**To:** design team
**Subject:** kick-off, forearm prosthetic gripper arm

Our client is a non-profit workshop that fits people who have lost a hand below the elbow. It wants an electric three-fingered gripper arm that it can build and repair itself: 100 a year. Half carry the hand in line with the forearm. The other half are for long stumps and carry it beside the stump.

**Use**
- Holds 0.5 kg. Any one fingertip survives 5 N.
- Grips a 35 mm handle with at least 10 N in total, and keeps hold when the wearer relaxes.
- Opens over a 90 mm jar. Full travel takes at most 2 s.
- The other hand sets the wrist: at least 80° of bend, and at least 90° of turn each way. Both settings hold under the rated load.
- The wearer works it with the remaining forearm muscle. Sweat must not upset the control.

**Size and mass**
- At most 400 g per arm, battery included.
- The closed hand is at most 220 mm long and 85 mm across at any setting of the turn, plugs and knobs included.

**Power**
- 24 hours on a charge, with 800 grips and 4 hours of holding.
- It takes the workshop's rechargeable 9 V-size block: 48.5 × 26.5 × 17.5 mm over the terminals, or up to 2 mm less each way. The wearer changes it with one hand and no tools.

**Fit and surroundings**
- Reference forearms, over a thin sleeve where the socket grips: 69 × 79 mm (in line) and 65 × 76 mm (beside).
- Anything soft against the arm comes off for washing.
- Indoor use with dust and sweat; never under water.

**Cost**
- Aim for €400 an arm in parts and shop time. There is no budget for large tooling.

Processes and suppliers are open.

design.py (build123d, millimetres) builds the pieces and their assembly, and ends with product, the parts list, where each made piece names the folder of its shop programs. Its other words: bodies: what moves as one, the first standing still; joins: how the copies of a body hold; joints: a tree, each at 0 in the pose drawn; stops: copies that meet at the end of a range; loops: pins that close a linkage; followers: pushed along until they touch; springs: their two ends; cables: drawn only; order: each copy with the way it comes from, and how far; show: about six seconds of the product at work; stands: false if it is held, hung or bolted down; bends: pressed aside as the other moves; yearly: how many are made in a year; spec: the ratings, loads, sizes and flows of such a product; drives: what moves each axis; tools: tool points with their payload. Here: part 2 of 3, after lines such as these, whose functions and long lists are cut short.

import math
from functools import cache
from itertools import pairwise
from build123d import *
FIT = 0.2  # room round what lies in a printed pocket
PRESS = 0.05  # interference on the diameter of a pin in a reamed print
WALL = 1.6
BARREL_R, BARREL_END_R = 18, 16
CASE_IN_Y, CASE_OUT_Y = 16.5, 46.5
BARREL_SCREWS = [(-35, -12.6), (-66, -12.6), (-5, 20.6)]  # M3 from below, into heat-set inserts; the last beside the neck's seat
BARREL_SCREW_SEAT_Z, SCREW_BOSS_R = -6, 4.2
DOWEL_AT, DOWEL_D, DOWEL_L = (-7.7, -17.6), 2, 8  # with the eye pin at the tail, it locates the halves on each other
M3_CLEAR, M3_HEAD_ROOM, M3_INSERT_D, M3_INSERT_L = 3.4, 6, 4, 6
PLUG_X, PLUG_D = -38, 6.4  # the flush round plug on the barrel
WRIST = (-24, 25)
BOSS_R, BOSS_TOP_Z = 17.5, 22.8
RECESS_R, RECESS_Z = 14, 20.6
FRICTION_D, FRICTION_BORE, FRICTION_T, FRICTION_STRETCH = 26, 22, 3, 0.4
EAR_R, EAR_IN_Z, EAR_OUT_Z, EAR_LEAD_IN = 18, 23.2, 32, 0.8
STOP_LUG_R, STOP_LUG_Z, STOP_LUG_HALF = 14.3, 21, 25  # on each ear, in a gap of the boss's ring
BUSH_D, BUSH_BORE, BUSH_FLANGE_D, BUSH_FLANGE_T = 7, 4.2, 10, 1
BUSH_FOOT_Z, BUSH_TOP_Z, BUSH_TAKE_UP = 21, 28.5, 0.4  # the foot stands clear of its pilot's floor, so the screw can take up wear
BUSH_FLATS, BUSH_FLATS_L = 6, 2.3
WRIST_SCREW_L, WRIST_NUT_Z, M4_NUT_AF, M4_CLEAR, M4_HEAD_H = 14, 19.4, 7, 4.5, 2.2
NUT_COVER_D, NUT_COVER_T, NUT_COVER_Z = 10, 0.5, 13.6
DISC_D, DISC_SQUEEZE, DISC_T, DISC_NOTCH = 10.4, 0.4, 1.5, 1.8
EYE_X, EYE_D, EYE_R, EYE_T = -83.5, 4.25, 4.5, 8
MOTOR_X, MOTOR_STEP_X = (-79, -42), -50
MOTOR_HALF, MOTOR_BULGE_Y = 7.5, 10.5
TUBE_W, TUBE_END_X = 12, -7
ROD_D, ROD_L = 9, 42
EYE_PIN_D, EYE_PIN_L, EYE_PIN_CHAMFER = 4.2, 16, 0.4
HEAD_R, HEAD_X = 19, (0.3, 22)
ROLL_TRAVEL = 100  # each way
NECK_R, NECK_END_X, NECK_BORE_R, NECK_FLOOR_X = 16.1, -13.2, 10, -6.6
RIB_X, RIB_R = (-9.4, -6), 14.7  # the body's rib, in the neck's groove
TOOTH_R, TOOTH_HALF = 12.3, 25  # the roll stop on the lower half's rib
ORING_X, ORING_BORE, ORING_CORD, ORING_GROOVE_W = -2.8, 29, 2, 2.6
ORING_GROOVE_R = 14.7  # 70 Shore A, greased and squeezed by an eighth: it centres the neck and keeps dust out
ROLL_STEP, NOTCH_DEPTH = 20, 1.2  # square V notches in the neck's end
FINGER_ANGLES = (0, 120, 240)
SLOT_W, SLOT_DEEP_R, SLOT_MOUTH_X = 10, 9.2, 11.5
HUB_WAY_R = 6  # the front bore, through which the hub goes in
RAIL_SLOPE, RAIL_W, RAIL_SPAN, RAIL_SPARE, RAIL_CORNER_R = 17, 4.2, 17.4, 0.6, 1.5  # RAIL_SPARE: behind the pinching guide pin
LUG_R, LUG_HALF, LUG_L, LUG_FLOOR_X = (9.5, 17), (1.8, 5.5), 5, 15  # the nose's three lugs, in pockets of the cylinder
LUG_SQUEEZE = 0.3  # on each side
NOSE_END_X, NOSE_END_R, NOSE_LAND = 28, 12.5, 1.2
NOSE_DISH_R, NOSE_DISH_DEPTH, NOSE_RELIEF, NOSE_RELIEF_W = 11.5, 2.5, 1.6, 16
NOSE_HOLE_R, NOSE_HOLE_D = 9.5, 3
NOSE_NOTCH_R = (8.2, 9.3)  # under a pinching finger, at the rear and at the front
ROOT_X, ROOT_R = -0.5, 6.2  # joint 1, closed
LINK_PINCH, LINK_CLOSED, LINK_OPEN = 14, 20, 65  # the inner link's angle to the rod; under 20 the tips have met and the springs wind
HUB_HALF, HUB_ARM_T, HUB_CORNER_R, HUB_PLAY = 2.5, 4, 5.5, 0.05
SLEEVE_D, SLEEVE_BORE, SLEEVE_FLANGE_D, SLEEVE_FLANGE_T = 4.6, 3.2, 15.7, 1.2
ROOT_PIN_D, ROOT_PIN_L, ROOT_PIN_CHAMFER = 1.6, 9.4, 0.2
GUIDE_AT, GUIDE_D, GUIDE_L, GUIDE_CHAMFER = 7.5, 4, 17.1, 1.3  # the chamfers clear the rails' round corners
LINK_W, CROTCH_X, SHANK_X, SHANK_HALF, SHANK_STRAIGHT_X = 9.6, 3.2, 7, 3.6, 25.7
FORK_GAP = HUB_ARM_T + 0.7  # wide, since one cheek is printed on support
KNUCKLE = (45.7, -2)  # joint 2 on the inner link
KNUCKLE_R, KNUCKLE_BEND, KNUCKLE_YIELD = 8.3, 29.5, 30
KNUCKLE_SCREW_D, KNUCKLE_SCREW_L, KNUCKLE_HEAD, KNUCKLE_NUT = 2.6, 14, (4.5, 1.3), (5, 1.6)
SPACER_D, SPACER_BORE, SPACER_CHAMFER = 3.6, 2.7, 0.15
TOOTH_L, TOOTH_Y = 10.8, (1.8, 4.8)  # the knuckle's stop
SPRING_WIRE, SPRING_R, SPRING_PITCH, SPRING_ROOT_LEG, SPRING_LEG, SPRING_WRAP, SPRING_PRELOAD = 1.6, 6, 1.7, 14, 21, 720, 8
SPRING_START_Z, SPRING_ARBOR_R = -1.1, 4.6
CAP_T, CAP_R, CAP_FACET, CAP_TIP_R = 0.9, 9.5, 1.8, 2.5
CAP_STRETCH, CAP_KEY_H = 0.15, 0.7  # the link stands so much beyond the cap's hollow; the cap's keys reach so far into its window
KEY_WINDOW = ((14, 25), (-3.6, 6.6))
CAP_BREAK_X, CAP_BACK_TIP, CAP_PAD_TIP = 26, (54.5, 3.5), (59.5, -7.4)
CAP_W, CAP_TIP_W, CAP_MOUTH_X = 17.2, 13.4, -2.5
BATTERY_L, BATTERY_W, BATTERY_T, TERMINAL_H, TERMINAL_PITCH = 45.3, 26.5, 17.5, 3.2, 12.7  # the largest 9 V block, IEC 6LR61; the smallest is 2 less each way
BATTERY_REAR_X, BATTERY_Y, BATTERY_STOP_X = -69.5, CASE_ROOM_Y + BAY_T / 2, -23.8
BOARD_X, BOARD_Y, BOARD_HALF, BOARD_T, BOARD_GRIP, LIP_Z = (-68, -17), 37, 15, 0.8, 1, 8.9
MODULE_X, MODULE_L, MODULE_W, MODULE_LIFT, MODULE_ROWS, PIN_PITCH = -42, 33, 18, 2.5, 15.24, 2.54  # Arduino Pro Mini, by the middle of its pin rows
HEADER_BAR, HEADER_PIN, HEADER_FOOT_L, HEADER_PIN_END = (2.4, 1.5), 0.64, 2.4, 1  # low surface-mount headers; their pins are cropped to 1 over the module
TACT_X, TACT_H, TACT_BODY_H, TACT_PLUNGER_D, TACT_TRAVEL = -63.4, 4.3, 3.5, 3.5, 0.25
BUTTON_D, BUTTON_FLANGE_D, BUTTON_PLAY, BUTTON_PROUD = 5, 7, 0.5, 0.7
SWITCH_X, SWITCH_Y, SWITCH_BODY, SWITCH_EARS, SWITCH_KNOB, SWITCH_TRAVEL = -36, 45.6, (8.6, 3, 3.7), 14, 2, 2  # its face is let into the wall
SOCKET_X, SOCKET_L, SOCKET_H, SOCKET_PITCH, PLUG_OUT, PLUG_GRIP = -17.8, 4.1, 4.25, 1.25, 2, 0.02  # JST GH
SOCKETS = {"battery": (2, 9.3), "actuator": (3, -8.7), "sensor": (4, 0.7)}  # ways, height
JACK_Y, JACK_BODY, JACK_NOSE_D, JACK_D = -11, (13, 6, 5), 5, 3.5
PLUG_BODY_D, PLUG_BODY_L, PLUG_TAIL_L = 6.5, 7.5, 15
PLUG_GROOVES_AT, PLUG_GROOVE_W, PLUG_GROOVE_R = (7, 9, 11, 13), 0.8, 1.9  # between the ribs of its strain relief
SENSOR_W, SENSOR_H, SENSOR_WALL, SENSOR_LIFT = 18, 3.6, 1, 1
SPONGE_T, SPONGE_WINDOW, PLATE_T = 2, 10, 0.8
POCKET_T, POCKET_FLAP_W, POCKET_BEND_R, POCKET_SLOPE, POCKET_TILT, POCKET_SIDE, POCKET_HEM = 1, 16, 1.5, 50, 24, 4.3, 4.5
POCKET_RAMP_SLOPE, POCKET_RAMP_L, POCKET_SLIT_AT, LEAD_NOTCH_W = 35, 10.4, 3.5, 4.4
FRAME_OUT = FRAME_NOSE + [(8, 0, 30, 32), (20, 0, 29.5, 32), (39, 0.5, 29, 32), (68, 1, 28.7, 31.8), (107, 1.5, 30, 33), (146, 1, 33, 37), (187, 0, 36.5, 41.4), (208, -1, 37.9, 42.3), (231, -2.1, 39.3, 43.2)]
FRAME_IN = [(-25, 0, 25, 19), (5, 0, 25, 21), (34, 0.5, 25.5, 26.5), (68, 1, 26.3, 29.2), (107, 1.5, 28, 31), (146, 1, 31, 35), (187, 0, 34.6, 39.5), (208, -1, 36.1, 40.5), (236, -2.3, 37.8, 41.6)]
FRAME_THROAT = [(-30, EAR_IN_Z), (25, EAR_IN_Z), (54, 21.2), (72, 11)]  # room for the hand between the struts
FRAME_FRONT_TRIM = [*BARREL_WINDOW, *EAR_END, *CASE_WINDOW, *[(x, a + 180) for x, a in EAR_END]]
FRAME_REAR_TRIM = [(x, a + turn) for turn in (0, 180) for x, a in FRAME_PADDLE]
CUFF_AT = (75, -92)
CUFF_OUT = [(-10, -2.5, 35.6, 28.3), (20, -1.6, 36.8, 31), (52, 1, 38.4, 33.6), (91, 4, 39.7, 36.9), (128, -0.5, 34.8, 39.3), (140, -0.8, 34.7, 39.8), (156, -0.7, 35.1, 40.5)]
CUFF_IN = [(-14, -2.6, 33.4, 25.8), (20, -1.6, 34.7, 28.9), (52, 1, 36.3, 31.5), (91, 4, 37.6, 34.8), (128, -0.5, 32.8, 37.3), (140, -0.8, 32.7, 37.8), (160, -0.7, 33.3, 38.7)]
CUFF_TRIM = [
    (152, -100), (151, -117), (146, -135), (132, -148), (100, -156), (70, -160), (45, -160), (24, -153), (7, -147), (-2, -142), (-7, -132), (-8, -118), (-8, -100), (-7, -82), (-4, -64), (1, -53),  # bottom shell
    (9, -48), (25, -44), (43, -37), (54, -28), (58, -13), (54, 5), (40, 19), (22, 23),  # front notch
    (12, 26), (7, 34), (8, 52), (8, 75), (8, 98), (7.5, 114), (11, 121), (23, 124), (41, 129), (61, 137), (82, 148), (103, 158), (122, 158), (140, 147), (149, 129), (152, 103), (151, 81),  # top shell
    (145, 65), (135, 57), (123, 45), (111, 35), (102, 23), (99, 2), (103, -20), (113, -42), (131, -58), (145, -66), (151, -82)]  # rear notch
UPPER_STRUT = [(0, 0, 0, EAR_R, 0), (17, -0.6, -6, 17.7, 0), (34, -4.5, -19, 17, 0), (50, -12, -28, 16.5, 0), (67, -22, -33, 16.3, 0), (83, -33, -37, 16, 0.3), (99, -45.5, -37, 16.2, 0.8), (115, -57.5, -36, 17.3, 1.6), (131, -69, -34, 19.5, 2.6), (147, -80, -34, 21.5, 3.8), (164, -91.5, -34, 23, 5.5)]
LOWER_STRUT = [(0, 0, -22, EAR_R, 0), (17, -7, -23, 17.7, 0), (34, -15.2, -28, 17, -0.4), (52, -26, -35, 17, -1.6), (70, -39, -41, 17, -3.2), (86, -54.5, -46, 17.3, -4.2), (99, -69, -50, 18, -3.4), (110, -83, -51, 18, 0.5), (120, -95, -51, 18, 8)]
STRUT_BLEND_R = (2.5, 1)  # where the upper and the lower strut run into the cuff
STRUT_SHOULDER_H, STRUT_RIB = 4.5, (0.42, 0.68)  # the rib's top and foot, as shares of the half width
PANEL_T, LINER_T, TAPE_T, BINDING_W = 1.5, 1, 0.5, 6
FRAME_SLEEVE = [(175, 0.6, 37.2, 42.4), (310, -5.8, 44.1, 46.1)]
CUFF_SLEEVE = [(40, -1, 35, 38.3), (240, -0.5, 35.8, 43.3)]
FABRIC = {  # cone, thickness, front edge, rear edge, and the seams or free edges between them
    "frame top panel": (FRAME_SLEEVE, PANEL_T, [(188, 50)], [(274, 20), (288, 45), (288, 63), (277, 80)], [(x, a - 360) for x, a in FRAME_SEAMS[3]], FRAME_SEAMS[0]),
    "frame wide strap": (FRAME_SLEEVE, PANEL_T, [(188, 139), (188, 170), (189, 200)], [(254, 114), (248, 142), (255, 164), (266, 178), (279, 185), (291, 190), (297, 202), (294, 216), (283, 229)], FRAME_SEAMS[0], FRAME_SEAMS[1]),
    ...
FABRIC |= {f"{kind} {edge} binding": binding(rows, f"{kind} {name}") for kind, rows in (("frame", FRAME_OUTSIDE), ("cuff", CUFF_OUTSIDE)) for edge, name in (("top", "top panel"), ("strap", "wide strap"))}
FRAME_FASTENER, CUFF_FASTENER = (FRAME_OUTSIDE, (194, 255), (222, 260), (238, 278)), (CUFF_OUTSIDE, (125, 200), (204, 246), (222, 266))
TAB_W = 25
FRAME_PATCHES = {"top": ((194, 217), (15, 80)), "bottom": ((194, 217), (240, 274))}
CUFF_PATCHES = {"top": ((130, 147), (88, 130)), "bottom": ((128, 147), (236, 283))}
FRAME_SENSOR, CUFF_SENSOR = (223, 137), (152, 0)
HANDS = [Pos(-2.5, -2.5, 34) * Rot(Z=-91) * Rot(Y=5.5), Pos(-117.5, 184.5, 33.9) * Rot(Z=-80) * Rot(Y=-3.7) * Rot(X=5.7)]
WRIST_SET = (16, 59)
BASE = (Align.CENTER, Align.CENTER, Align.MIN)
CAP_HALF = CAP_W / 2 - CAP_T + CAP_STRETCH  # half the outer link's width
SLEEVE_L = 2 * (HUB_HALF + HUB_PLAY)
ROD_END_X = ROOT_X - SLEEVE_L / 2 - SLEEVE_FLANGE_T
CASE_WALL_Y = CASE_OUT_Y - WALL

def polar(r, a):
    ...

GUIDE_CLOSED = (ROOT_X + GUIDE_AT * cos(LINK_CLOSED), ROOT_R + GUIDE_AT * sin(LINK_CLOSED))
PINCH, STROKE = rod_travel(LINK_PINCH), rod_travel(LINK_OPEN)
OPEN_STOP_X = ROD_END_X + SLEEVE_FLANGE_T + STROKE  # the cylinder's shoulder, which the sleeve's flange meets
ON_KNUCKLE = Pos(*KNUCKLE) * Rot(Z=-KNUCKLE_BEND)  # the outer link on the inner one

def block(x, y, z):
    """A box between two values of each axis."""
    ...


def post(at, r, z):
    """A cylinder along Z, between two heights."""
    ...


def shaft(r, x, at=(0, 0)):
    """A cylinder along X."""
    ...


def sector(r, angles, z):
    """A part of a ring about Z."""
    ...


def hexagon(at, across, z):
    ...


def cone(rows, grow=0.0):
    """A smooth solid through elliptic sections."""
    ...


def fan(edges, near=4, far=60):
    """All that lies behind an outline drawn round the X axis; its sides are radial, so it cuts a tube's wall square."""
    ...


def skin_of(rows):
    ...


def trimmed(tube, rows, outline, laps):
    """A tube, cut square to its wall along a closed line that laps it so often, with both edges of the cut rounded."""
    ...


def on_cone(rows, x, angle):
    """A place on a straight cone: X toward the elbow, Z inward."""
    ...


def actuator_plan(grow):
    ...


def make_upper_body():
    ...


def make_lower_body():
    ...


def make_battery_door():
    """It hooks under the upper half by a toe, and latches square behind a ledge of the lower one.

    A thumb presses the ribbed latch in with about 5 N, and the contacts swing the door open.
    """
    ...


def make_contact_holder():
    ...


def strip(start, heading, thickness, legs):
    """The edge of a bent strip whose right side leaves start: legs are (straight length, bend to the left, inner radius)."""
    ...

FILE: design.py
@cache
def make_calibration_button():
    """It stands on the calibration switch's plunger, captive behind the case's wall."""
    flange_t = CASE_WALL_Y - BOARD_Y - BOARD_T - TACT_H - BUTTON_PLAY
    with BuildPart() as part:
        Cylinder(BUTTON_D / 2, flange_t + BUTTON_PLAY + WALL + BUTTON_PROUD, align=BASE)
        chamfer(part.edges().sort_by(Axis.Z)[-1], 0.4)
        Cylinder(BUTTON_FLANGE_D / 2, flange_t, align=BASE)
    return part.part


@cache
def make_eye_pin():
    """It fills the actuator's eye, where a 4 mm dowel would rattle."""
    with BuildPart() as part:
        Cylinder(EYE_PIN_D / 2, EYE_PIN_L, align=BASE)
        chamfer(part.edges().filter_by(GeomType.CIRCLE), EYE_PIN_CHAMFER)
    return part.part


@cache
def make_barrel_plug():
    """Flush with the barrel; its foot holds the actuator's guide tube down"""
    with BuildPart() as part:
        add(post((0, 0), PLUG_D / 2 - 0.1, (TUBE_W / 2, BARREL_R - 0.1)))
        chamfer(part.edges().sort_by(Axis.Z)[0], 0.6)
        chamfer(part.edges().sort_by(Axis.Z)[-1], 0.3)
    return part.part


# ---------------------------------------------------------------- finger head
def lug_sketch(grow):
    """The nose's three lugs, between the fingers."""
    with BuildSketch(Plane.YZ.offset(HEAD_X[1])) as lugs:
        with PolarLocations(0, 3, start_angle=60):
            Polygon((LUG_R[0], -LUG_HALF[0]), (LUG_R[1], -LUG_HALF[1]), (LUG_R[1], LUG_HALF[1]), (LUG_R[0], LUG_HALF[0]), align=None)
        fillet(lugs.vertices(), 1.5)
        if grow:
            offset(amount=grow)
    return lugs.sketch


@cache
def make_cylinder():
    """Its bore guides the hub sleeve's flange, and stops it at full opening, with the guide pins still in their rails."""
    groove = (RIB_X[0] - FIT / 2, RIB_X[1] + FIT / 2)
    ring = (ORING_X - ORING_GROOVE_W / 2, ORING_X + ORING_GROOVE_W / 2)
    bore_r = SLEEVE_FLANGE_D / 2 + 0.15
    with BuildPart() as finger_way:
        with BuildSketch():  # a rail on each side of the finger, open to the front; its round corners ease the root of the lip over it
            back = Vector(*GUIDE_CLOSED) - Vector(*polar(RAIL_SPARE - PINCH, RAIL_SLOPE))
            with Locations(back + Vector(*polar(HEAD_X[1] / 2, RAIL_SLOPE))):
                SlotCenterToCenter(HEAD_X[1], RAIL_W, rotation=RAIL_SLOPE)
        extrude(amount=RAIL_SPAN / 2, both=True)
        fillet(finger_way.faces().filter_by(Axis.Z).edges(), RAIL_CORNER_R)
        with BuildSketch():  # the slot
            Polygon((NECK_FLOOR_X, 0), (HEAD_X[1] + 1, 0), (HEAD_X[1] + 1, HEAD_R + 1), (SLOT_MOUTH_X, HEAD_R + 1), (SLOT_MOUTH_X, HEAD_R - 2), (ROOT_X + PINCH - HUB_HALF, SLOT_DEEP_R), (NECK_FLOOR_X, SLOT_DEEP_R), align=None)
        extrude(amount=SLOT_W / 2, both=True)
    with BuildPart() as notch:
        with BuildSketch():
            Polygon((NECK_END_X + NOTCH_DEPTH, 0), (NECK_END_X, NOTCH_DEPTH), (NECK_END_X, -NOTCH_DEPTH), align=None)
        extrude(amount=-HEAD_R)
    with BuildPart() as part:
        with BuildSketch():
            Polygon((HEAD_X[1], HUB_WAY_R), (HEAD_X[1], HEAD_R), (HEAD_X[0] + 0.3, HEAD_R), (HEAD_X[0], HEAD_R - 0.3), (HEAD_X[0], NECK_R), (ring[1], NECK_R), (ring[1], ORING_GROOVE_R), (ring[0], ORING_GROOVE_R), (ring[0], NECK_R),
                    (groove[1], NECK_R), (groove[1], RIB_R - 0.3), (groove[0], RIB_R - 0.3), (groove[0], NECK_R), (NECK_END_X + 0.6, NECK_R), (NECK_END_X, NECK_R - 0.6),
                    (NECK_END_X, NECK_BORE_R), (NECK_FLOOR_X, NECK_BORE_R), (NECK_FLOOR_X, bore_r + 0.3), (NECK_FLOOR_X + 0.3, bore_r), (OPEN_STOP_X, bore_r), (OPEN_STOP_X, HUB_WAY_R), align=None)
        revolve(axis=Axis.X)
        for angle in FINGER_ANGLES:
            add(Rot(X=angle) * finger_way.part, mode=Mode.SUBTRACT)
        extrude(lug_sketch(0), LUG_FLOOR_X - HEAD_X[1], mode=Mode.SUBTRACT)
        reach = ROLL_TRAVEL + TOOTH_HALF
        add(Rot(Y=90) * sector((TOOTH_R - 0.3, RIB_R), (-reach, reach), groove), mode=Mode.SUBTRACT)  # the roll stop's way
        add([Rot(X=angle) * notch.part for angle in range(-ROLL_TRAVEL, ROLL_TRAVEL + 1, ROLL_STEP)], mode=Mode.SUBTRACT)
    return part.part


def nose_relief():
    """Room in the nose's back for the hub screw and a guide pin"""
    return block((HEAD_X[1], HEAD_X[1] + NOSE_RELIEF), (0, HEAD_R - 3), (-NOSE_RELIEF_W / 2, NOSE_RELIEF_W / 2))


@cache
def make_cylinder_cap():
    """The silicone nose: a dished palm pad, notched for the fingers."""
    rear = HEAD_X[1]
    with BuildPart() as notch:
        with BuildSketch():
            Polygon((rear, NOSE_NOTCH_R[0]), (NOSE_END_X + 1, NOSE_NOTCH_R[1]), (NOSE_END_X + 1, HEAD_R + 1), (rear, HEAD_R + 1), align=None)
        extrude(amount=SLOT_W / 2 + FIT, both=True)
        add(nose_relief())
    with BuildPart() as part:
        with BuildSketch():
            with BuildLine():
                Polyline((NOSE_END_X - NOSE_DISH_DEPTH, 0), (rear, 0), (rear, HEAD_R), (rear + NOSE_LAND, HEAD_R), (NOSE_END_X, NOSE_END_R), (NOSE_END_X, NOSE_DISH_R))
                TangentArc((NOSE_END_X - NOSE_DISH_DEPTH, 0), (NOSE_END_X, NOSE_DISH_R), tangent=(0, 1))
            make_face()
        revolve(axis=Axis.X)
        for angle in FINGER_ANGLES:
            add(Rot(X=angle) * notch.part, mode=Mode.SUBTRACT)
            add(shaft(NOSE_HOLE_D / 2, (rear + NOSE_RELIEF + 1.2, NOSE_END_X), polar(NOSE_HOLE_R, angle + 60)), mode=Mode.SUBTRACT)
        extrude(lug_sketch(LUG_SQUEEZE), -LUG_L)
        chamfer(part.faces().filter_by(Axis.X).group_by(Axis.X)[0].edges(), 0.5)
    return part.part


HUB_BORE, HUB_PIN_BORE = SLEEVE_D + HUB_PLAY, ROOT_PIN_D + HUB_PLAY


@cache
def make_hub():
    """Link 1: three solid arms on a three-sided core; zero on the plane of the root pins."""
    with BuildPart() as arm:
        with BuildSketch():
            with Locations((0, ROOT_R)):
                Circle(HUB_HALF)
            Rectangle(2 * HUB_HALF, ROOT_R, align=(Align.CENTER, Align.MIN))
            with Locations((0, ROOT_R)):
                Circle(HUB_PIN_BORE / 2, mode=Mode.SUBTRACT)
        extrude(amount=HUB_ARM_T / 2, both=True)
    with BuildPart() as part:
        with BuildSketch(Plane.YZ):
            RegularPolygon(ROOT_R - HUB_HALF - FIT, 3, major_radius=False, rotation=60)
            Circle(HUB_CORNER_R, mode=Mode.INTERSECT)
        extrude(amount=HUB_HALF, both=True)
        for angle in FINGER_ANGLES:
            add(Rot(X=angle) * arm.part)
        add(shaft(HUB_BORE / 2, (-HUB_HALF, HUB_HALF)), mode=Mode.SUBTRACT)
        chamfer([e for e in part.edges().filter_by(GeomType.CIRCLE) if abs(e.radius - HUB_BORE / 2) < 0.01], 0.3)
    return part.part


def flanged_bush(d, bore, length, flange_d, flange_t):
    """Its foot stands on z = 0."""
    with BuildPart() as part:
        with BuildSketch(Plane.XZ):
            Polygon((bore / 2, 0), (d / 2 - 0.3, 0), (d / 2, 0.3), (d / 2, length), (flange_d / 2, length), (flange_d / 2, length + flange_t), (bore / 2, length + flange_t), align=None)
        revolve(axis=Axis.Z)
    return part.part


HUB_SLEEVE = (SLEEVE_D, SLEEVE_BORE, SLEEVE_L, SLEEVE_FLANGE_D, SLEEVE_FLANGE_T)
WRIST_BUSH = (BUSH_D, BUSH_BORE, BUSH_TOP_Z - BUSH_FLANGE_T - BUSH_FOOT_Z, BUSH_FLANGE_D, BUSH_FLANGE_T)


@cache
def make_hub_sleeve():
    """The hub screw clamps it to the rod, and the hub swivels on it when the head is turned. Its flange takes the fingers' side load off the rod."""
    return flanged_bush(*HUB_SLEEVE)


@cache
def make_root_pin():
    """Straight hard-drawn wire. It slides through link and hub, and a drop of cyanoacrylate at each end fixes it in the link's cheeks; a drift breaks it free.

    The glue carries none of the finger's load, and the cylinder's bore and slot stand before the pin's ends.
    """
    with BuildPart() as part:
        Cylinder(ROOT_PIN_D / 2, ROOT_PIN_L)
        chamfer(part.edges().filter_by(GeomType.CIRCLE), ROOT_PIN_CHAMFER)
    return part.part


@cache
def make_guide_pin():
    with BuildPart() as part:
        Cylinder((GUIDE_D + PRESS) / 2, GUIDE_L)
        chamfer(part.edges().filter_by(GeomType.CIRCLE), GUIDE_CHAMFER)
    return part.part


SPRING_END_Z = SPRING_START_Z + SPRING_PITCH * SPRING_WRAP / 360
SPRING_ROOT_TIP = Vector(-SPRING_ROOT_LEG, -SPRING_R, SPRING_START_Z)
SPRING_OUTER_TIP = Vector(SPRING_LEG, -SPRING_R, SPRING_END_Z)


@cache
def make_torsion_spring():
    """In the outer link's axes: one leg along the gripping side of each link, so that the coil closes as the knuckle straightens."""
    coil = Pos(Z=SPRING_START_Z) * Rot(Z=-90) * Edge.make_helix(SPRING_PITCH, SPRING_END_Z - SPRING_START_Z, SPRING_R)
    with BuildPart() as part:
        with BuildSketch(Plane(coil @ 0, z_dir=coil % 0)):
            Circle(SPRING_WIRE / 2)
        sweep(path=coil, is_frenet=True)
        root_end, outer_end = part.faces().filter_by(GeomType.PLANE).sort_by(Axis.Z)
        extrude(root_end, SPRING_ROOT_LEG, dir=(-1, 0, 0))
        extrude(outer_end, SPRING_LEG, dir=(1, 0, 0))
    return part.part


@cache
def make_finger_inner_link():
    """Link 2: a fork over the hub's arm, the guide pin's hole, and a head that houses the spring.

    It keeps its full width to the root, so the walls of the cylinder's slot take a side load on the finger.
    """
    centre, half, room = Vector(*KNUCKLE), LINK_W / 2, SPRING_WIRE / 2 + 0.15
    back, belly = (centre + Vector(*polar(KNUCKLE_R, angle)) for angle in (94, 232))
    with BuildPart() as pocket:
        with BuildSketch(Plane.XY.offset(SPRING_START_Z - room)) as groove:
            Circle(SPRING_R + room + FIT)
            with Locations((0, -SPRING_R)):
                Rectangle(SPRING_ROOT_LEG + 0.6, 2 * room, align=(Align.MAX, Align.CENTER))
            fillet(groove.vertices().sort_by_distance((-SPRING_R, room - SPRING_R))[0], 0.6)
            Circle(SPRING_ARBOR_R, mode=Mode.SUBTRACT)
        extrude(amount=LINK_W)
        add(sector((SPRING_R, KNUCKLE_R + 1), (-98, -3), (SPRING_END_Z - room - 0.3, half)))  # the other leg swings here
    with BuildPart() as part:
        with BuildSketch():
            with BuildLine():
                Polyline(belly, centre, back, (SHANK_X, SHANK_HALF), (SHANK_X, -SHANK_HALF), (SHANK_STRAIGHT_X, -SHANK_HALF))
                TangentArc((SHANK_STRAIGHT_X, -SHANK_HALF), belly, tangent=(1, 0))
            make_face()
            with Locations(centre):
                Circle(KNUCKLE_R)
        extrude(amount=half, both=True)
        chamfer([e for e in part.faces().filter_by(Axis.Z).edges() if e.center().X > SHANK_X + 0.1], 0.5)
        with BuildSketch(ON_KNUCKLE) as tooth:
            with Locations((0, TOOTH_Y[0])):
                Rectangle(TOOTH_L, TOOTH_Y[1] - TOOTH_Y[0], align=Align.MIN)
            fillet(tooth.vertices().group_by(Axis.X)[-1], 0.5)
        extrude(amount=half, both=True)
        with BuildSketch():
            Circle(HUB_HALF)
            Polygon((0, -HUB_HALF), (SHANK_X, -SHANK_HALF), (SHANK_X, SHANK_HALF), (0, HUB_HALF), align=None)
        extrude(amount=half, both=True)
        add(block((-CROTCH_X, CROTCH_X), (-SHANK_HALF, SHANK_HALF), (-FORK_GAP / 2, FORK_GAP / 2)), mode=Mode.SUBTRACT)
        add(ON_KNUCKLE * pocket.part, mode=Mode.SUBTRACT)
        for at, d in INNER_LINK_HOLES:
            with Locations(at):
                Hole(d / 2)
    return part.part


INNER_LINK_HOLES = [((0, 0), HUB_PIN_BORE), ((GUIDE_AT, 0), GUIDE_D), (KNUCKLE, SPACER_D + 0.1)]


@cache
def finger_form(inset):
    """The finger's faceted outside; inset by the cap's wall, it is the outer link's."""
    with BuildSketch() as side:
        with BuildLine():
            Polyline((0, -CAP_R), (CAP_BREAK_X, -CAP_R), CAP_PAD_TIP, CAP_BACK_TIP, (CAP_BREAK_X, CAP_R), (0, CAP_R))
            ThreePointArc((0, CAP_R), (-CAP_R, 0), (0, -CAP_R))
        make_face()
        fillet([v for v in side.vertices() if v.X == CAP_BREAK_X], 25)
        fillet([v for v in side.vertices() if v.X > CAP_BACK_TIP[0] - 1], CAP_TIP_R)
        if inset:
            offset(amount=-inset)
    with BuildSketch(Plane.XZ) as plan:
        root, tip, end = CAP_W / 2 - inset, CAP_TIP_W / 2 - inset, CAP_PAD_TIP[0]
        Polygon((-CAP_R - 1, -root), (CAP_BREAK_X, -root), (end, -tip), (end, tip), (CAP_BREAK_X, root), (-CAP_R - 1, root), align=None)
        fillet([v for v in plan.vertices() if v.X == CAP_BREAK_X], 60)
    with BuildPart() as part:
        extrude(side.sketch, CAP_W, both=True)
        extrude(plan.sketch, CAP_R + 1, both=True, mode=Mode.INTERSECT)
        chamfer([e for e in part.edges() if abs(e.center().Z) > 1 and not e.is_closed and abs((e % 0.5).Y) < 0.999 or abs(e.center().Z) > 1 and e.geom_type != GeomType.LINE], CAP_FACET - inset * (2 - math.sqrt(2)))
    return part.part


@cache
def make_finger_outer_link():
    """Link 3: a fork over the inner link's head, with the two stops for its tooth."""
    gap, room = LINK_W / 2 + FIT, KNUCKLE_R + 0.4
    with BuildPart() as part:
        add(finger_form(CAP_T - CAP_STRETCH))
        with BuildSketch():
            Circle(room)
            Polygon((-CAP_R, -CAP_R), (4.5, -CAP_R), (4.5, CAP_R), (-CAP_R, CAP_R), align=None)
            with BuildLine():
                far = math.hypot(TOOTH_L, TOOTH_Y[1]) + 0.2
                rest, straight = ([Vector(x, y).rotate(Axis.Z, turn) for x in (0, math.sqrt(far**2 - y**2))] for y, turn in ((TOOTH_Y[1], 0), (TOOTH_Y[0], -KNUCKLE_YIELD)))
                Polyline(rest[1], rest[0], *straight)
                ThreePointArc(straight[1], (far, 0), rest[1])
            make_face()
        extrude(amount=gap, both=True, mode=Mode.SUBTRACT)
        with BuildSketch() as windows:
            (x0, x1), (y0, y1) = KEY_WINDOW
            Polygon((x0, y0), (x1, y0), (x1, y1), (x0, y1), align=None)
            Polygon((26.6, -6.8), (49, -5.6), (49, 2.2), (26.6, 6.6), align=None)
            fillet(windows.vertices(), 1.5)
        extrude(amount=CAP_W, both=True, mode=Mode.SUBTRACT)
        add(shaft(SPRING_WIRE / 2 + 0.2, (0, SPRING_LEG + 0.8), (-SPRING_R, SPRING_END_Z)), mode=Mode.SUBTRACT)
        Hole(SPACER_D / 2)
        add(post((0, 0), KNUCKLE_HEAD[0] / 2 + FIT, (KNUCKLE_SEAT_Z, CAP_W)), mode=Mode.SUBTRACT)
        add(hexagon((0, 0), KNUCKLE_NUT[0] + FIT, (-CAP_W, KNUCKLE_NUT_Z)), mode=Mode.SUBTRACT)
    return part.part


KNUCKLE_SEAT_Z, KNUCKLE_NUT_Z = KNUCKLE_SCREW_L - CAP_HALF, KNUCKLE_NUT[1] + 0.1 - CAP_HALF
SPACER_L = KNUCKLE_SEAT_Z - KNUCKLE_NUT_Z


@cache
def make_knuckle_spacer():
    """Screw and nut tighten on it, so they can't pinch the fork; the inner link turns on its outside."""
    with BuildPart() as part:
        Cylinder(SPACER_D / 2, SPACER_L, align=BASE)
        chamfer(part.edges().sort_by(Axis.Z)[0], SPACER_CHAMFER)
        Hole(SPACER_BORE / 2)
    return part.part


@cache
def finger_cap_room():
    """The cap's hollow as moulded: a little smaller than the link, with a ramped key on each side for the link's window."""
    (x0, x1), (y0, y1) = KEY_WINDOW
    wall, crest = CAP_HALF - CAP_STRETCH, CAP_HALF - CAP_KEY_H
    with BuildPart() as part:
        add(finger_form(CAP_T))
        add(block((-CAP_R - 1, CAP_MOUTH_X), (-CAP_R - 1, CAP_R + 1), (-wall, wall)))
        with BuildSketch(Plane.XZ.offset(-(y0 + y1) / 2)):
            Polygon((x0, CAP_HALF), (x0 + 5, crest), (x1 - FIT, crest), (x1 - FIT, CAP_HALF), align=None)
            mirror(about=Plane.XZ)
        extrude(amount=(y1 - y0) / 2 - 1, both=True, mode=Mode.SUBTRACT)
    return part.part


@cache
def make_finger_cap():
    with BuildPart() as part:
        add(finger_form(0))
        add(finger_cap_room(), mode=Mode.SUBTRACT)
    return part.part


# ---------------------------------------------------------------- wrist
@cache
def make_wrist_bush():
    """The ear turns on it. It slides in the body's pilot, where its flats keep the turning from the screw.

    The screw, locked in its nut by a nylon patch, draws flange and ear onto the friction washer: a quarter turn changes the wrist's torque by nearly half.
    """
    with BuildPart() as part:
        add(flanged_bush(*WRIST_BUSH))
        for side in (1, -1):
            add(block((-BUSH_D, BUSH_D), (side * BUSH_FLATS / 2, side * BUSH_D), (0, BUSH_FLATS_L)), mode=Mode.SUBTRACT)
    return part.part


@cache
def make_friction_washer():
    with BuildPart() as part:
        Cylinder(FRICTION_D / 2, FRICTION_T, align=BASE)
        Hole(FRICTION_BORE / 2)
    return part.part


@cache
def make_nut_cover():
    """It keeps the wrist nut in its trap, and screw and nut off the battery"""
    with BuildPart() as part:
        Cylinder(NUT_COVER_D / 2, NUT_COVER_T, align=BASE)
    return part.part


@cache
def make_wrist_disc():
    """A rubber disc over the wrist screw, tight in the ear; a notch takes a blade."""
    with BuildPart() as part:
        with BuildSketch():
            Circle((DISC_D + DISC_SQUEEZE) / 2)
            with Locations((-DISC_D / 2, 0)):
                SlotOverall(2 * DISC_NOTCH, DISC_NOTCH, mode=Mode.SUBTRACT)
        extrude(amount=DISC_T)
    return part.part


def ear_features():
    """What each ear gets: its stop lug; the stepped bore for bush and disc, and a lead-in that rides up the friction washer."""
    with BuildPart() as lead_in:
        with BuildSketch(Plane.YZ):
            Polygon((EAR_R - EAR_LEAD_IN - 1, EAR_IN_Z - 1), (EAR_R + 1, EAR_IN_Z - 1), (EAR_R + 1, EAR_IN_Z + EAR_LEAD_IN + 1), align=None)
            mirror(about=Plane.XZ)
        revolve(axis=Axis.Z, revolution_arc=180)
    lugs = [sector((STOP_LUG_R, BOSS_R), (-STOP_LUG_HALF, STOP_LUG_HALF), (side * STOP_LUG_Z, side * (EAR_IN_Z + 1))) for side in (1, -1)]
    seats = [post((0, 0), DISC_D / 2, (side * (BUSH_TOP_Z - BUSH_FLANGE_T), side * (EAR_OUT_Z + 1))) for side in (1, -1)]
    return lugs, [post((0, 0), BUSH_D / 2 + 0.15, (-EAR_OUT_Z, EAR_OUT_Z)), *seats], lead_in.part


# ---------------------------------------------------------------- sockets
@cache
def make_socket_frame():
    """The standard socket: two struts, a tapered tube, and two paddles that clamp the forearm's bones."""
    lugs, bores, lead_in = ear_features()
    with BuildPart() as part:
        add(cone(FRAME_OUT))
        add(cone(FRAME_IN), mode=Mode.SUBTRACT)
        for outline in (FRAME_REAR_TRIM, FRAME_FRONT_TRIM):
            add(trimmed(part.solid(), FRAME_OUT, outline, laps=1), mode=Mode.REPLACE)
        with BuildSketch(Plane.XZ):
            Polygon(*[(x, -z) for x, z in FRAME_THROAT], *FRAME_THROAT[::-1], align=None)
        extrude(amount=50, both=True, mode=Mode.SUBTRACT)
        add(lead_in, mode=Mode.SUBTRACT)
        add(lugs)
        for bore in bores:
            add(bore, mode=Mode.SUBTRACT)
    return part.part

def strut_section(half):
    """Across a strut: a flat inner face, round shoulders and the raised rib."""
    top, foot = (half * share for share in STRUT_RIB)
    shoulder = EAR_IN_Z + STRUT_SHOULDER_H
    with BuildSketch() as section:
        right = [(half, EAR_IN_Z), (half, shoulder - 0.7), (foot, shoulder + 0.7), (top + 1.2, EAR_OUT_Z)]
        Polygon(*right, *[(-y, z) for y, z in right[::-1]], align=None)
        for rank, radius in zip(range(3, -1, -1), (4, 2, 3, 0.9)):
            fillet([v for v in section.vertices() if math.dist((abs(v.X), v.Y), right[rank]) < 0.01], radius)
    return section.face()


def strut(rows):
    """An upper strut with its ear."""
    planes = [Plane((x, y, -drop), x_dir=polar(1, heading + 90), z_dir=polar(1, heading)) for x, y, heading, _, drop in rows]
    sections = [plane * strut_section(row[3]) for plane, row in zip(planes, rows)]
    with BuildPart() as part:
        loft(sections)
        revolve(sections[0].split(Plane((0, 0, 0), z_dir=planes[0].x_dir)), Axis.Z, 180)
    return part.part


@cache
def make_cuff_frame():
    """The offset socket: two shells joined on one side, and two curved struts that carry the hand beside the stump. Their round inner edge is the lead-in."""
    lugs, bores, _ = ear_features()
    struts = [Pos(*CUFF_AT).inverse() * solid for solid in (strut(UPPER_STRUT), strut(LOWER_STRUT).mirror(Plane.XY))]
    skin = skin_of(CUFF_OUT)
    with BuildPart() as cuff:
        add(cone(CUFF_OUT))
        add(struts)
        add(cone(CUFF_IN), mode=Mode.SUBTRACT)
        for solid, radius in zip(struts, STRUT_BLEND_R):
            fillet([e for e in cuff.edges() if all(face.distance_to(e @ 0.5) < 0.02 for face in (skin, solid.shell()))], radius)
    with BuildPart() as part:
        add(Pos(*CUFF_AT) * trimmed(cuff.solid(), CUFF_OUT, CUFF_TRIM, laps=0))
        add(lugs)
        for bore in bores:
            add(bore, mode=Mode.SUBTRACT)
    return part.part


@cache
def panel(name):
    """One panel of a supporter, as it lies round the frame."""
    rows, thickness, front, rear, first, second = FABRIC[name]
    with BuildPart() as part:
        add(cone(rows, thickness))
        add(cone(rows), mode=Mode.SUBTRACT)
        add(fan([[first[0], *front, second[0]], second, [second[-1], *rear[::-1], first[-1]], first[::-1]]), mode=Mode.INTERSECT)
    return part.part


def patch(x, angles):
    """All that lies behind a four-sided patch of a supporter."""
    front, rear = ([(end, angles[0]), (end, sum(angles) / 2), (end, angles[1])] for end in x)
    return fan([front, [front[-1], rear[-1]], rear[::-1], [rear[0], front[0]]])


def loop_tape(rows, x, _, angles):
    """Sewn on the bottom panel; it is longer than the hooks need, so that the supporter can be drawn tighter."""
    with BuildPart() as part:
        add(cone(rows, TAPE_T))
        add(cone(rows), mode=Mode.SUBTRACT)
        add(patch(x, angles), mode=Mode.INTERSECT)
    return part.part


def hook_tab(rows, ends, angles, loop_angles, rear=False):
    """Folded double where it is sewn to the strap's free end; the rest lies on the loop tape."""
    x = (ends[1] - TAB_W, ends[1]) if rear else (ends[0], ends[0] + TAB_W)
    with BuildPart() as under:
        add(cone(rows, TAPE_T))
        add(patch((x[0] - 2, x[1] + 2), (loop_angles[0] - 1, loop_angles[1])), mode=Mode.INTERSECT)
    with BuildPart() as part:
        add(cone(rows, 2 * TAPE_T))
        add(cone(rows), mode=Mode.SUBTRACT)
        add(patch(x, angles), mode=Mode.INTERSECT)
        add(under.part, mode=Mode.SUBTRACT)
    return part.part


def loop_patch(sleeve, place):
    """Sewn inside a panel."""
    with BuildPart() as part:
        add(cone(sleeve))
        add(cone(sleeve, -TAPE_T), mode=Mode.SUBTRACT)
        add(patch(*place), mode=Mode.INTERSECT)
    return part.part


def hook_patch(sleeve, frame, place):
    """Stuck on a paddle, under its loop patch."""
    with BuildPart() as part:
        add(cone(sleeve, -TAPE_T))
        add(patch(*place), mode=Mode.INTERSECT)
        add(cone(frame), mode=Mode.SUBTRACT)
    return part.part


def make_cuff_top_loop_patch():
    return loop_patch(CUFF_SLEEVE, CUFF_PATCHES["top"])


def make_cuff_top_hook_patch():
    return hook_patch(CUFF_SLEEVE, CUFF_OUT, CUFF_PATCHES["top"])


def make_cuff_bottom_loop_patch():
    return loop_patch(CUFF_SLEEVE, CUFF_PATCHES["bottom"])


def make_cuff_bottom_hook_patch():
    return hook_patch(CUFF_SLEEVE, CUFF_OUT, CUFF_PATCHES["bottom"])


def make_frame_top_loop_patch():
    return loop_patch(FRAME_SLEEVE, FRAME_PATCHES["top"])


def make_frame_top_hook_patch():
    return hook_patch(FRAME_SLEEVE, FRAME_OUT, FRAME_PATCHES["top"])


def make_frame_bottom_loop_patch():
    return loop_patch(FRAME_SLEEVE, FRAME_PATCHES["bottom"])


def make_frame_bottom_hook_patch():
    return hook_patch(FRAME_SLEEVE, FRAME_OUT, FRAME_PATCHES["bottom"])


def make_cuff_strap_binding():
    return panel("cuff strap binding")


def make_frame_strap_binding():
    return panel("frame strap binding")


def make_cuff_top_binding():
    return panel("cuff top binding")


def make_frame_top_binding():
    return panel("frame top binding")


def make_cuff_loop_tape():
    return loop_tape(*CUFF_FASTENER)


def make_frame_loop_tape():
    return loop_tape(*FRAME_FASTENER)


def make_cuff_top_panel():
    return panel("cuff top panel")


def make_cuff_flap_strap():
    return panel("cuff flap strap")


def make_cuff_bottom_panel():
    return panel("cuff bottom panel")


def make_cuff_wide_strap():
    return panel("cuff wide strap")


def make_cuff_hook_tab():
    return hook_tab(*CUFF_FASTENER)


def make_cuff_rear_hook_tab():
    return hook_tab(*CUFF_FASTENER, rear=True)


def make_cuff_top_liner():
    return panel("cuff top liner")


def make_cuff_bottom_liner():
    return panel("cuff bottom liner")


def make_frame_top_panel():
    return panel("frame top panel")


def make_frame_wide_strap():
    return panel("frame wide strap")


def make_frame_bottom_panel():
    return panel("frame bottom panel")


def make_frame_narrow_strap():
    return panel("frame narrow strap")


def make_frame_hook_tab():
    return hook_tab(*FRAME_FASTENER)


def make_frame_rear_hook_tab():
    return hook_tab(*FRAME_FASTENER, rear=True)


def make_frame_top_liner():
    return panel("frame top liner")


def make_frame_bottom_liner():
    return panel("frame bottom liner")


# ---------------------------------------------------------------- sensor and boards
SENSOR_TOP = SENSOR_LIFT + SENSOR_H + SPONGE_T + PLATE_T
SENSOR_BOARD_W = SENSOR_W - 2 * SENSOR_WALL - FIT
LEAD_D, SENSOR_PAD_X, SENSOR_PAD_PITCH = 1.1, -5.5, 1.4  # each of the ribbon's three wires, and where they are soldered


@cache
def make_sensor_case():
    with BuildPart() as part:
        with BuildSketch():
            RectangleRounded(SENSOR_W, SENSOR_W, 1.5)
        extrude(amount=SENSOR_H)
        with BuildSketch(Plane.XY.offset(SENSOR_WALL)):
            RectangleRounded(SENSOR_W - 2 * SENSOR_WALL, SENSOR_W - 2 * SENSOR_WALL, 0.5)
        extrude(amount=SENSOR_H, mode=Mode.SUBTRACT)
        add(block((-SENSOR_W, 0), (-LEAD_NOTCH_W / 2, LEAD_NOTCH_W / 2), (SENSOR_WALL + BOARD_T, SENSOR_H)), mode=Mode.SUBTRACT)  # the lead's notch
    return part.part


@cache
def make_sensor_board():
    with BuildPart() as part:
        with BuildSketch():
            RectangleRounded(SENSOR_BOARD_W, SENSOR_BOARD_W, 1)
        extrude(amount=BOARD_T)
    return part.part


@cache
def make_sensor_sponge():
    with BuildPart() as part:
        with BuildSketch():
            RectangleRounded(SENSOR_W, SENSOR_W, 1.5)
            RectangleRounded(SPONGE_WINDOW, SPONGE_WINDOW, 1.5, mode=Mode.SUBTRACT)
        extrude(amount=SPONGE_T)
    return part.part


@cache
def make_sensor_plate():
    with BuildPart() as part:
        with BuildSketch():
            RectangleRounded(SENSOR_W, SENSOR_W, 1.5)
        extrude(amount=PLATE_T)
    return part.part


POCKET_HALF = [(SENSOR_W / 2, -POCKET_SLOPE, POCKET_BEND_R), (POCKET_SIDE, POCKET_SLOPE + POCKET_TILT, POCKET_BEND_R), (POCKET_HEM, 0, 0)]
POCKET_RAMP = [(SENSOR_W / 2, -POCKET_RAMP_SLOPE, POCKET_BEND_R), (POCKET_RAMP_L, POCKET_RAMP_SLOPE, POCKET_BEND_R), (POCKET_HEM, 0, 0)]
POCKET_Z = SENSOR_TOP - 0.1


@cache
def make_sensor_pocket():
    """A fabric cross that shuts the sensor in on four sides. The stump rides up its rear ramp; the front one, slit for the ribbon, takes a push or a tug.

    Three hems are sewn to the strap; one side flap is only tucked in, so that the sensor comes out for washing.
    """
    start = (0, POCKET_Z)
    with BuildPart() as part:
        extrude(Plane.YZ * strip(start, 0, POCKET_T, POCKET_HALF), POCKET_FLAP_W / 2, both=True)
        extrude(Plane.XZ * strip(start, 0, POCKET_T, POCKET_RAMP), POCKET_FLAP_W / 2, both=True)
        mirror(about=Plane.XZ)
        mirror(about=Plane.YZ)
        add(block((-2 * SENSOR_W, -SENSOR_W / 2), (-LEAD_NOTCH_W / 2, LEAD_NOTCH_W / 2), (0, SENSOR_TOP + POCKET_T)), mode=Mode.SUBTRACT)
        extrude(Plane.XZ.rotated((0, 0, 180)) * strip(start, 0, POCKET_T, [POCKET_RAMP[0], (POCKET_SLIT_AT, 0, 0)]), LEAD_NOTCH_W / 2, both=True)
    return part.part


@cache
def make_controller_board():
    """The carrier: zero at its middle, X along the hand, parts on +Z."""
    with BuildPart() as part:
        with BuildSketch():
            RectangleRounded(BOARD_X[1] - BOARD_X[0], 2 * BOARD_HALF, 1)
        extrude(amount=BOARD_T)
    return part.part


# ---------------------------------------------------------------- bought parts
@cache
def make_actuator_case():
    with BuildPart() as part:
        extrude(actuator_plan(0), MOTOR_HALF, both=True)
        chamfer(part.edges().filter_by(Axis.X), 0.8)
        with BuildSketch():
            with Locations((EYE_X, 0)):
                Circle(EYE_R)
                Rectangle(MOTOR_X[0] - EYE_X, 2 * EYE_R, align=(Align.MIN, Align.CENTER))
                Circle(EYE_D / 2, mode=Mode.SUBTRACT)
        extrude(amount=EYE_T / 2, both=True)
        with BuildSketch(Plane.YZ.offset(MOTOR_X[1])):
            RectangleRounded(TUBE_W, TUBE_W, 1)
        extrude(amount=TUBE_END_X - MOTOR_X[1])
        add(shaft(ROD_D / 2 + 0.05, (TUBE_END_X - ROD_L, TUBE_END_X)), mode=Mode.SUBTRACT)
    return part.part


HUB_SCREW_L = 12
ROD_THREAD_L = 8


@cache
def make_actuator_rod():
    with BuildPart() as part:
        add(shaft(ROD_D / 2, (ROD_END_X - ROD_L, ROD_END_X)))
        chamfer(part.edges().filter_by(GeomType.CIRCLE), 0.4)
        add(shaft(1.5, (ROD_END_X - ROD_THREAD_L, ROD_END_X)), mode=Mode.SUBTRACT)
    return part.part


@cache
def make_battery():
    with BuildPart() as part:
        with BuildSketch(Plane.YZ):
            RectangleRounded(BATTERY_T, BATTERY_W, 2)
        extrude(amount=BATTERY_L)
        for z, d in ((TERMINAL_PITCH / 2, 5.8), (-TERMINAL_PITCH / 2, 8.4)):
            add(shaft(d / 2, (BATTERY_L, BATTERY_L + TERMINAL_H), (0, z)))
    return part.part


# From pin 1 on: its place, and the side to which its foot is bent
MODULE_PINS = [((k - 5.5) * PIN_PITCH, y, 1 if k % 2 else -1) for y, row in ((-MODULE_ROWS / 2, range(12)), (MODULE_ROWS / 2, range(11, -1, -1))) for k in row]


@cache
def make_arduino():
    """On two surface-mount headers, so that no pin reaches the battery under the carrier; zero between them, on the carrier's top.

    The programming pads take one more pitch at its rear end.
    """
    middle = -PIN_PITCH / 2
    with BuildPart() as part:
        add(block((middle - MODULE_L / 2, middle + MODULE_L / 2), (-MODULE_W / 2, MODULE_W / 2), (MODULE_LIFT, MODULE_LIFT + 0.8)))
        with Locations((0, 0, MODULE_LIFT - HEADER_BAR[1])), GridLocations(1, MODULE_ROWS, 1, 2):
            Box(12 * PIN_PITCH, *HEADER_BAR, align=BASE)
        with Locations([(x, y) for x, y, _ in MODULE_PINS]):
            Box(HEADER_PIN, HEADER_PIN, MODULE_LIFT + 0.8 + HEADER_PIN_END, align=BASE)
        with Locations([(x, y + side * HEADER_FOOT_L / 2) for x, y, side in MODULE_PINS]):
            Box(HEADER_PIN, HEADER_FOOT_L, HEADER_PIN, align=BASE)
        with Locations((0, 0, MODULE_LIFT + 0.8)):
            Box(7, 7, 1.2, rotation=(0, 0, 45), align=BASE)
            with Locations((-11, 0), (11, 3), (11, -3)):
                Box(3.2, 2.4, 1.2, align=BASE)
    return part.part


@cache
def make_tact_switch():
    with BuildPart() as part:
        Box(6, 6, TACT_BODY_H, align=BASE)
        with GridLocations(4.5, 7.5, 2, 2):
            Box(0.7, 1.6, 0.3, align=BASE)
        add(post((0, 0), TACT_PLUNGER_D / 2 + 0.05, (TACT_BODY_H - 1, TACT_BODY_H)), mode=Mode.SUBTRACT)
    return part.part


@cache
def make_tact_plunger():
    with BuildPart() as part:
        add(post((0, 0), TACT_PLUNGER_D / 2, (TACT_BODY_H - 1 + TACT_TRAVEL, TACT_H)))
    return part.part


@cache
def make_power_switch():
    """Its face is at y = 0, the knob's track in it, and its two solder lugs point up."""
    length, depth, height = SWITCH_BODY
    with BuildPart() as part:
        add(block((-length / 2, length / 2), (-depth, 0), (-height / 2, height / 2)))
        add(block((-SWITCH_EARS / 2, SWITCH_EARS / 2), (-0.5, 0), (-height / 2, height / 2)))
        for x in (-2, 2):
            add(block((x - 0.5, x + 0.5), (-depth / 2 - 0.2, -depth / 2 + 0.2), (0, height / 2 + 2)))
        reach = (SWITCH_KNOB + SWITCH_TRAVEL) / 2
        add(block((-reach, reach), (-2, 0), (-SWITCH_KNOB / 2 - 0.05, SWITCH_KNOB / 2 + 0.05)), mode=Mode.SUBTRACT)
    return part.part


@cache
def make_power_knob():
    with BuildPart() as part:
        add(block((-SWITCH_KNOB / 2, SWITCH_KNOB / 2), (-1.95, CASE_OUT_Y - SWITCH_Y + 1.1), (-SWITCH_KNOB / 2, SWITCH_KNOB / 2)))
    return part.part


def gh_socket(ways):
    """Its mouth is at x = 0 and faces +X; zero on the board's top."""
    half = (ways - 1) * SOCKET_PITCH / 2
    with BuildPart() as part:
        add(block((-SOCKET_L, 0), (-half - 2.25, half + 2.25), (0, SOCKET_H)))
        add(block((1 - SOCKET_L, 0), (-half - 1.25, half + 1.25), (0.6, SOCKET_H - 0.8)), mode=Mode.SUBTRACT)
        add(block((1 - SOCKET_L, 0), (-0.6, 0.6), (0.6, SOCKET_H - 0.3)), mode=Mode.SUBTRACT)  # keyway
    return part.part


def gh_plug(ways):
    half = (ways - 1) * SOCKET_PITCH / 2 + PLUG_GRIP
    with BuildPart() as part:
        add(block((1 - SOCKET_L, PLUG_OUT), (-half - 1.25, half + 1.25), (0.6, SOCKET_H - 0.8)))
        add(block((1 - SOCKET_L, PLUG_OUT), (-0.6, 0.6), (0.6, SOCKET_H - 0.3)))
    return part.part


JACK_LUGS_X = (4.5, 7.5, 10.5)
PLUG_PIN_L = 14  # 3.5 mm three-pole plug, IEC 60603-11
JACK_NOSE_L = 2.5


@cache
def make_jack():
    """Zero at the foot of its nose."""
    with BuildPart() as part:
        Box(*JACK_BODY, align=(Align.MIN, Align.CENTER, Align.CENTER))
        add(shaft(JACK_NOSE_D / 2, (-JACK_NOSE_L, 0)))
        for x in JACK_LUGS_X:
            add(block((x - 0.6, x + 0.6), (0.85, 1.15), (-JACK_BODY[2] / 2 - 1.5, 0)))
        add(shaft(JACK_D / 2, (-JACK_NOSE_L, PLUG_PIN_L - JACK_NOSE_L + 0.2)), mode=Mode.SUBTRACT)
    return part.part


@cache
def make_sensor_plug():
    """Right-angled; zero at its shoulder."""
    with BuildPart() as part:
        add(shaft(PLUG_BODY_D / 2, (-PLUG_BODY_L, 0)))
        fillet(part.edges().sort_by(Axis.X)[0], 1.5)
        tail = Plane((-PLUG_BODY_L / 2 - 0.4, 0, 0), z_dir=(0, 1, 0))
        add(Solid.make_cone(2.7, 2.2, PLUG_TAIL_L, tail))
        with BuildSketch(*[tail.offset(at) for at in PLUG_GROOVES_AT]):
            Circle(PLUG_BODY_D / 2)
            Circle(PLUG_GROOVE_R, mode=Mode.SUBTRACT)
        extrude(amount=PLUG_GROOVE_W, mode=Mode.SUBTRACT)
        add(shaft(JACK_D / 2, (0, PLUG_PIN_L)))
        chamfer(part.edges().sort_by(Axis.X)[-1], 0.8)
    return part.part


def screw(d, length, head_d, head_h, key, domed, collar=None):
    with BuildPart() as part:
        Cylinder(head_d / 2, head_h, align=BASE)
        fillet(part.edges().sort_by(Axis.Z)[-1], head_h * (0.8 if domed else 0.1))
        if collar:
            Cylinder(collar[0] / 2, collar[1], align=BASE)
        add(post((0, 0), d / 2, (-length, 0)))
        chamfer(part.edges().sort_by(Axis.Z)[0], d / 10)
        add(hexagon((0, 0), key, (head_h * 0.4, head_h)), mode=Mode.SUBTRACT)
    return part.part


def nut(d, across, height):
    with BuildPart() as part:
        add(hexagon((0, 0), across, (0, height)))
        Hole(d / 2)
    return part.part


@cache
def make_dowel():
    with BuildPart() as part:
        Cylinder(DOWEL_D / 2, DOWEL_L, align=BASE)
        chamfer(part.edges().filter_by(GeomType.CIRCLE), 0.2)
    return part.part


@cache
def make_insert():
    with BuildPart() as part:
        add(post((0, 0), M3_INSERT_D / 2, (-M3_INSERT_L, 0)))
        Hole(1.5)
    return part.part


@cache
def make_o_ring():
    with BuildPart() as part:
        Torus((ORING_BORE + ORING_CORD) / 2, ORING_CORD / 2)
    return part.part


# ---------------------------------------------------------------- places
FLIP, ALONG_X = Rot(X=180), Rot(Y=90)
FINGERS = [hand * Rot(X=angle) for hand in HANDS for angle in FINGER_ANGLES]
ROOTS = [finger * Pos(ROOT_X, ROOT_R) for finger in FINGERS]
LINKS = [root * Rot(Z=LINK_CLOSED) for root in ROOTS]
TIPS = [link * ON_KNUCKLE for link in LINKS]
FRAMES = [hand * Pos(*WRIST) * Rot(Z=180 - wrist) for hand, wrist in zip(HANDS, WRIST_SET)]
CUFF = FRAMES[0] * Pos(*CUFF_AT)
BOSSES = [hand * Pos(*WRIST) * side for hand in HANDS for side in (Pos(), FLIP)]
EARS = [frame * side for frame in FRAMES for side in (Pos(), FLIP)]
BOARD_MID_X = sum(BOARD_X) / 2
ON_BOARD = Pos(0, BOARD_Y + BOARD_T) * Rot(X=-90)  # in the hand: Z out of the carrier, Y down
SENSORS = [CUFF * on_cone(CUFF_SLEEVE, *CUFF_SENSOR), FRAMES[1] * on_cone(FRAME_SLEEVE, *FRAME_SENSOR)]

if __name__ == "__main__":
    barrel_screw, wrist_screw = screw(3, 12, 5.5, 3, 2.5, False), screw(4, WRIST_SCREW_L, 7.6, M4_HEAD_H, 2.5, True)
    hub_screw = screw(3, HUB_SCREW_L, 5.2, 1.65, 2, True, collar=(6.9, 0.7))
    knuckle_screw = screw(KNUCKLE_SCREW_D, KNUCKLE_SCREW_L, *KNUCKLE_HEAD, 1.5, True)
    wrist_nut, knuckle_nut = nut(4, M4_NUT_AF, 3.2), nut(KNUCKLE_SCREW_D, *KNUCKLE_NUT)
    sockets = {name: gh_socket(ways) for name, (ways, _) in SOCKETS.items()}
    plugs = {name: gh_plug(ways) for name, (ways, _) in SOCKETS.items()}
    at_socket = {name: ON_BOARD * Pos(SOCKET_X, -z) for name, (_, z) in SOCKETS.items()}
    assembly = Compound(children=[
        FRAMES[0] * make_cuff_frame(),  # Cuff frame-1
        FRAMES[1] * make_socket_frame(),  # Socket frame-1
        CUFF * make_cuff_top_panel(),  # Cuff top panel-1
        CUFF * make_cuff_flap_strap(),  # Cuff flap strap-1
        CUFF * make_cuff_bottom_panel(),  # Cuff bottom panel-1
        CUFF * make_cuff_wide_strap(),  # Cuff wide strap-1
        CUFF * make_cuff_hook_tab(),  # Cuff hook tab-1
        CUFF * make_cuff_rear_hook_tab(),  # Cuff rear hook tab-1
        CUFF * make_cuff_top_hook_patch(),  # Cuff top hook patch-1
        CUFF * make_cuff_top_loop_patch(),  # Cuff top loop patch-1
        CUFF * make_cuff_bottom_hook_patch(),  # Cuff bottom hook patch-1
        CUFF * make_cuff_bottom_loop_patch(),  # Cuff bottom loop patch-1
        CUFF * make_cuff_strap_binding(),  # Cuff strap binding-1
        CUFF * make_cuff_loop_tape(),  # Cuff loop tape-1
        CUFF * make_cuff_top_binding(),  # Cuff top binding-1
        CUFF * make_cuff_top_liner(),  # Cuff top liner-1
        CUFF * make_cuff_bottom_liner(),  # Cuff bottom liner-1
        FRAMES[1] * make_frame_top_panel(),  # Frame top panel-1
        FRAMES[1] * make_frame_wide_strap(),  # Frame wide strap-1
        FRAMES[1] * make_frame_bottom_panel(),  # Frame bottom panel-1
        FRAMES[1] * make_frame_narrow_strap(),  # Frame narrow strap-1
        FRAMES[1] * make_frame_hook_tab(),  # Frame hook tab-1
        FRAMES[1] * make_frame_rear_hook_tab(),  # Frame rear hook tab-1
        FRAMES[1] * make_frame_top_hook_patch(),  # Frame top hook patch-1
        FRAMES[1] * make_frame_top_loop_patch(),  # Frame top loop patch-1
        FRAMES[1] * make_frame_bottom_hook_patch(),  # Frame bottom hook patch-1
        FRAMES[1] * make_frame_bottom_loop_patch(),  # Frame bottom loop patch-1
        FRAMES[1] * make_frame_strap_binding(),  # Frame strap binding-1
        FRAMES[1] * make_frame_loop_tape(),  # Frame loop tape-1
        FRAMES[1] * make_frame_top_binding(),  # Frame top binding-1
        FRAMES[1] * make_frame_top_liner(),  # Frame top liner-1
        FRAMES[1] * make_frame_bottom_liner(),  # Frame bottom liner-1
        *[at * make_sensor_pocket() for at in SENSORS],  # Sensor pocket
        *[at * Pos(Z=SENSOR_LIFT) * make_sensor_case() for at in SENSORS],  # Sensor case
        *[at * Pos(Z=SENSOR_LIFT + SENSOR_WALL) * make_sensor_board() for at in SENSORS],  # Sensor board
        *[at * Pos(Z=SENSOR_LIFT + SENSOR_H) * make_sensor_sponge() for at in SENSORS],  # Sensor sponge
        *[at * Pos(Z=SENSOR_TOP - PLATE_T) * make_sensor_plate() for at in SENSORS],  # Sensor plate
        *[ear * Pos(Z=BUSH_TOP_Z + M4_HEAD_H) * Rot(Z=-WRIST_SET[0]) * make_wrist_disc() for ear in EARS],  # Wrist disc
        *[boss * Pos(Z=RECESS_Z) * make_friction_washer() for boss in BOSSES],  # Friction washer
        *[boss * Pos(Z=BUSH_FOOT_Z) * make_wrist_bush() for boss in BOSSES],  # Wrist bush
        *[boss * Pos(Z=BUSH_TOP_Z) * wrist_screw for boss in BOSSES],  # Wrist screw
        *[boss * Pos(Z=WRIST_NUT_Z) * FLIP * wrist_nut for boss in BOSSES],  # Wrist nut
        *[boss * Pos(Z=NUT_COVER_Z) * make_nut_cover() for boss in BOSSES],  # Nut cover
        *[hand * make_upper_body() for hand in HANDS],  # Upper body
        *[hand * make_lower_body() for hand in HANDS],  # Lower body
        *[hand * Pos(*at) * FLIP * make_insert() for hand in HANDS for at in BARREL_SCREWS],  # Insert
        *[hand * Pos(*at, BARREL_SCREW_SEAT_Z) * FLIP * barrel_screw for hand in HANDS for at in BARREL_SCREWS],  # Barrel screw
        *[hand * Pos(PLUG_X, 0) * make_barrel_plug() for hand in HANDS],  # Barrel plug
        *[hand * make_actuator_case() for hand in HANDS],  # Actuator case
        *[hand * make_actuator_rod() for hand in HANDS],  # Actuator rod
        *[hand * Pos(EYE_X, 0, -EYE_PIN_L / 2) * make_eye_pin() for hand in HANDS],  # Eye pin
        *[hand * Pos(*DOWEL_AT, -DOWEL_L / 2) * make_dowel() for hand in HANDS],  # Dowel
        *[hand * Pos(BATTERY_REAR_X, BATTERY_Y) * make_battery() for hand in HANDS],  # Battery
        *[hand * make_battery_door() for hand in HANDS],  # Battery door
        *[hand * make_contact_holder() for hand in HANDS],  # Contact holder
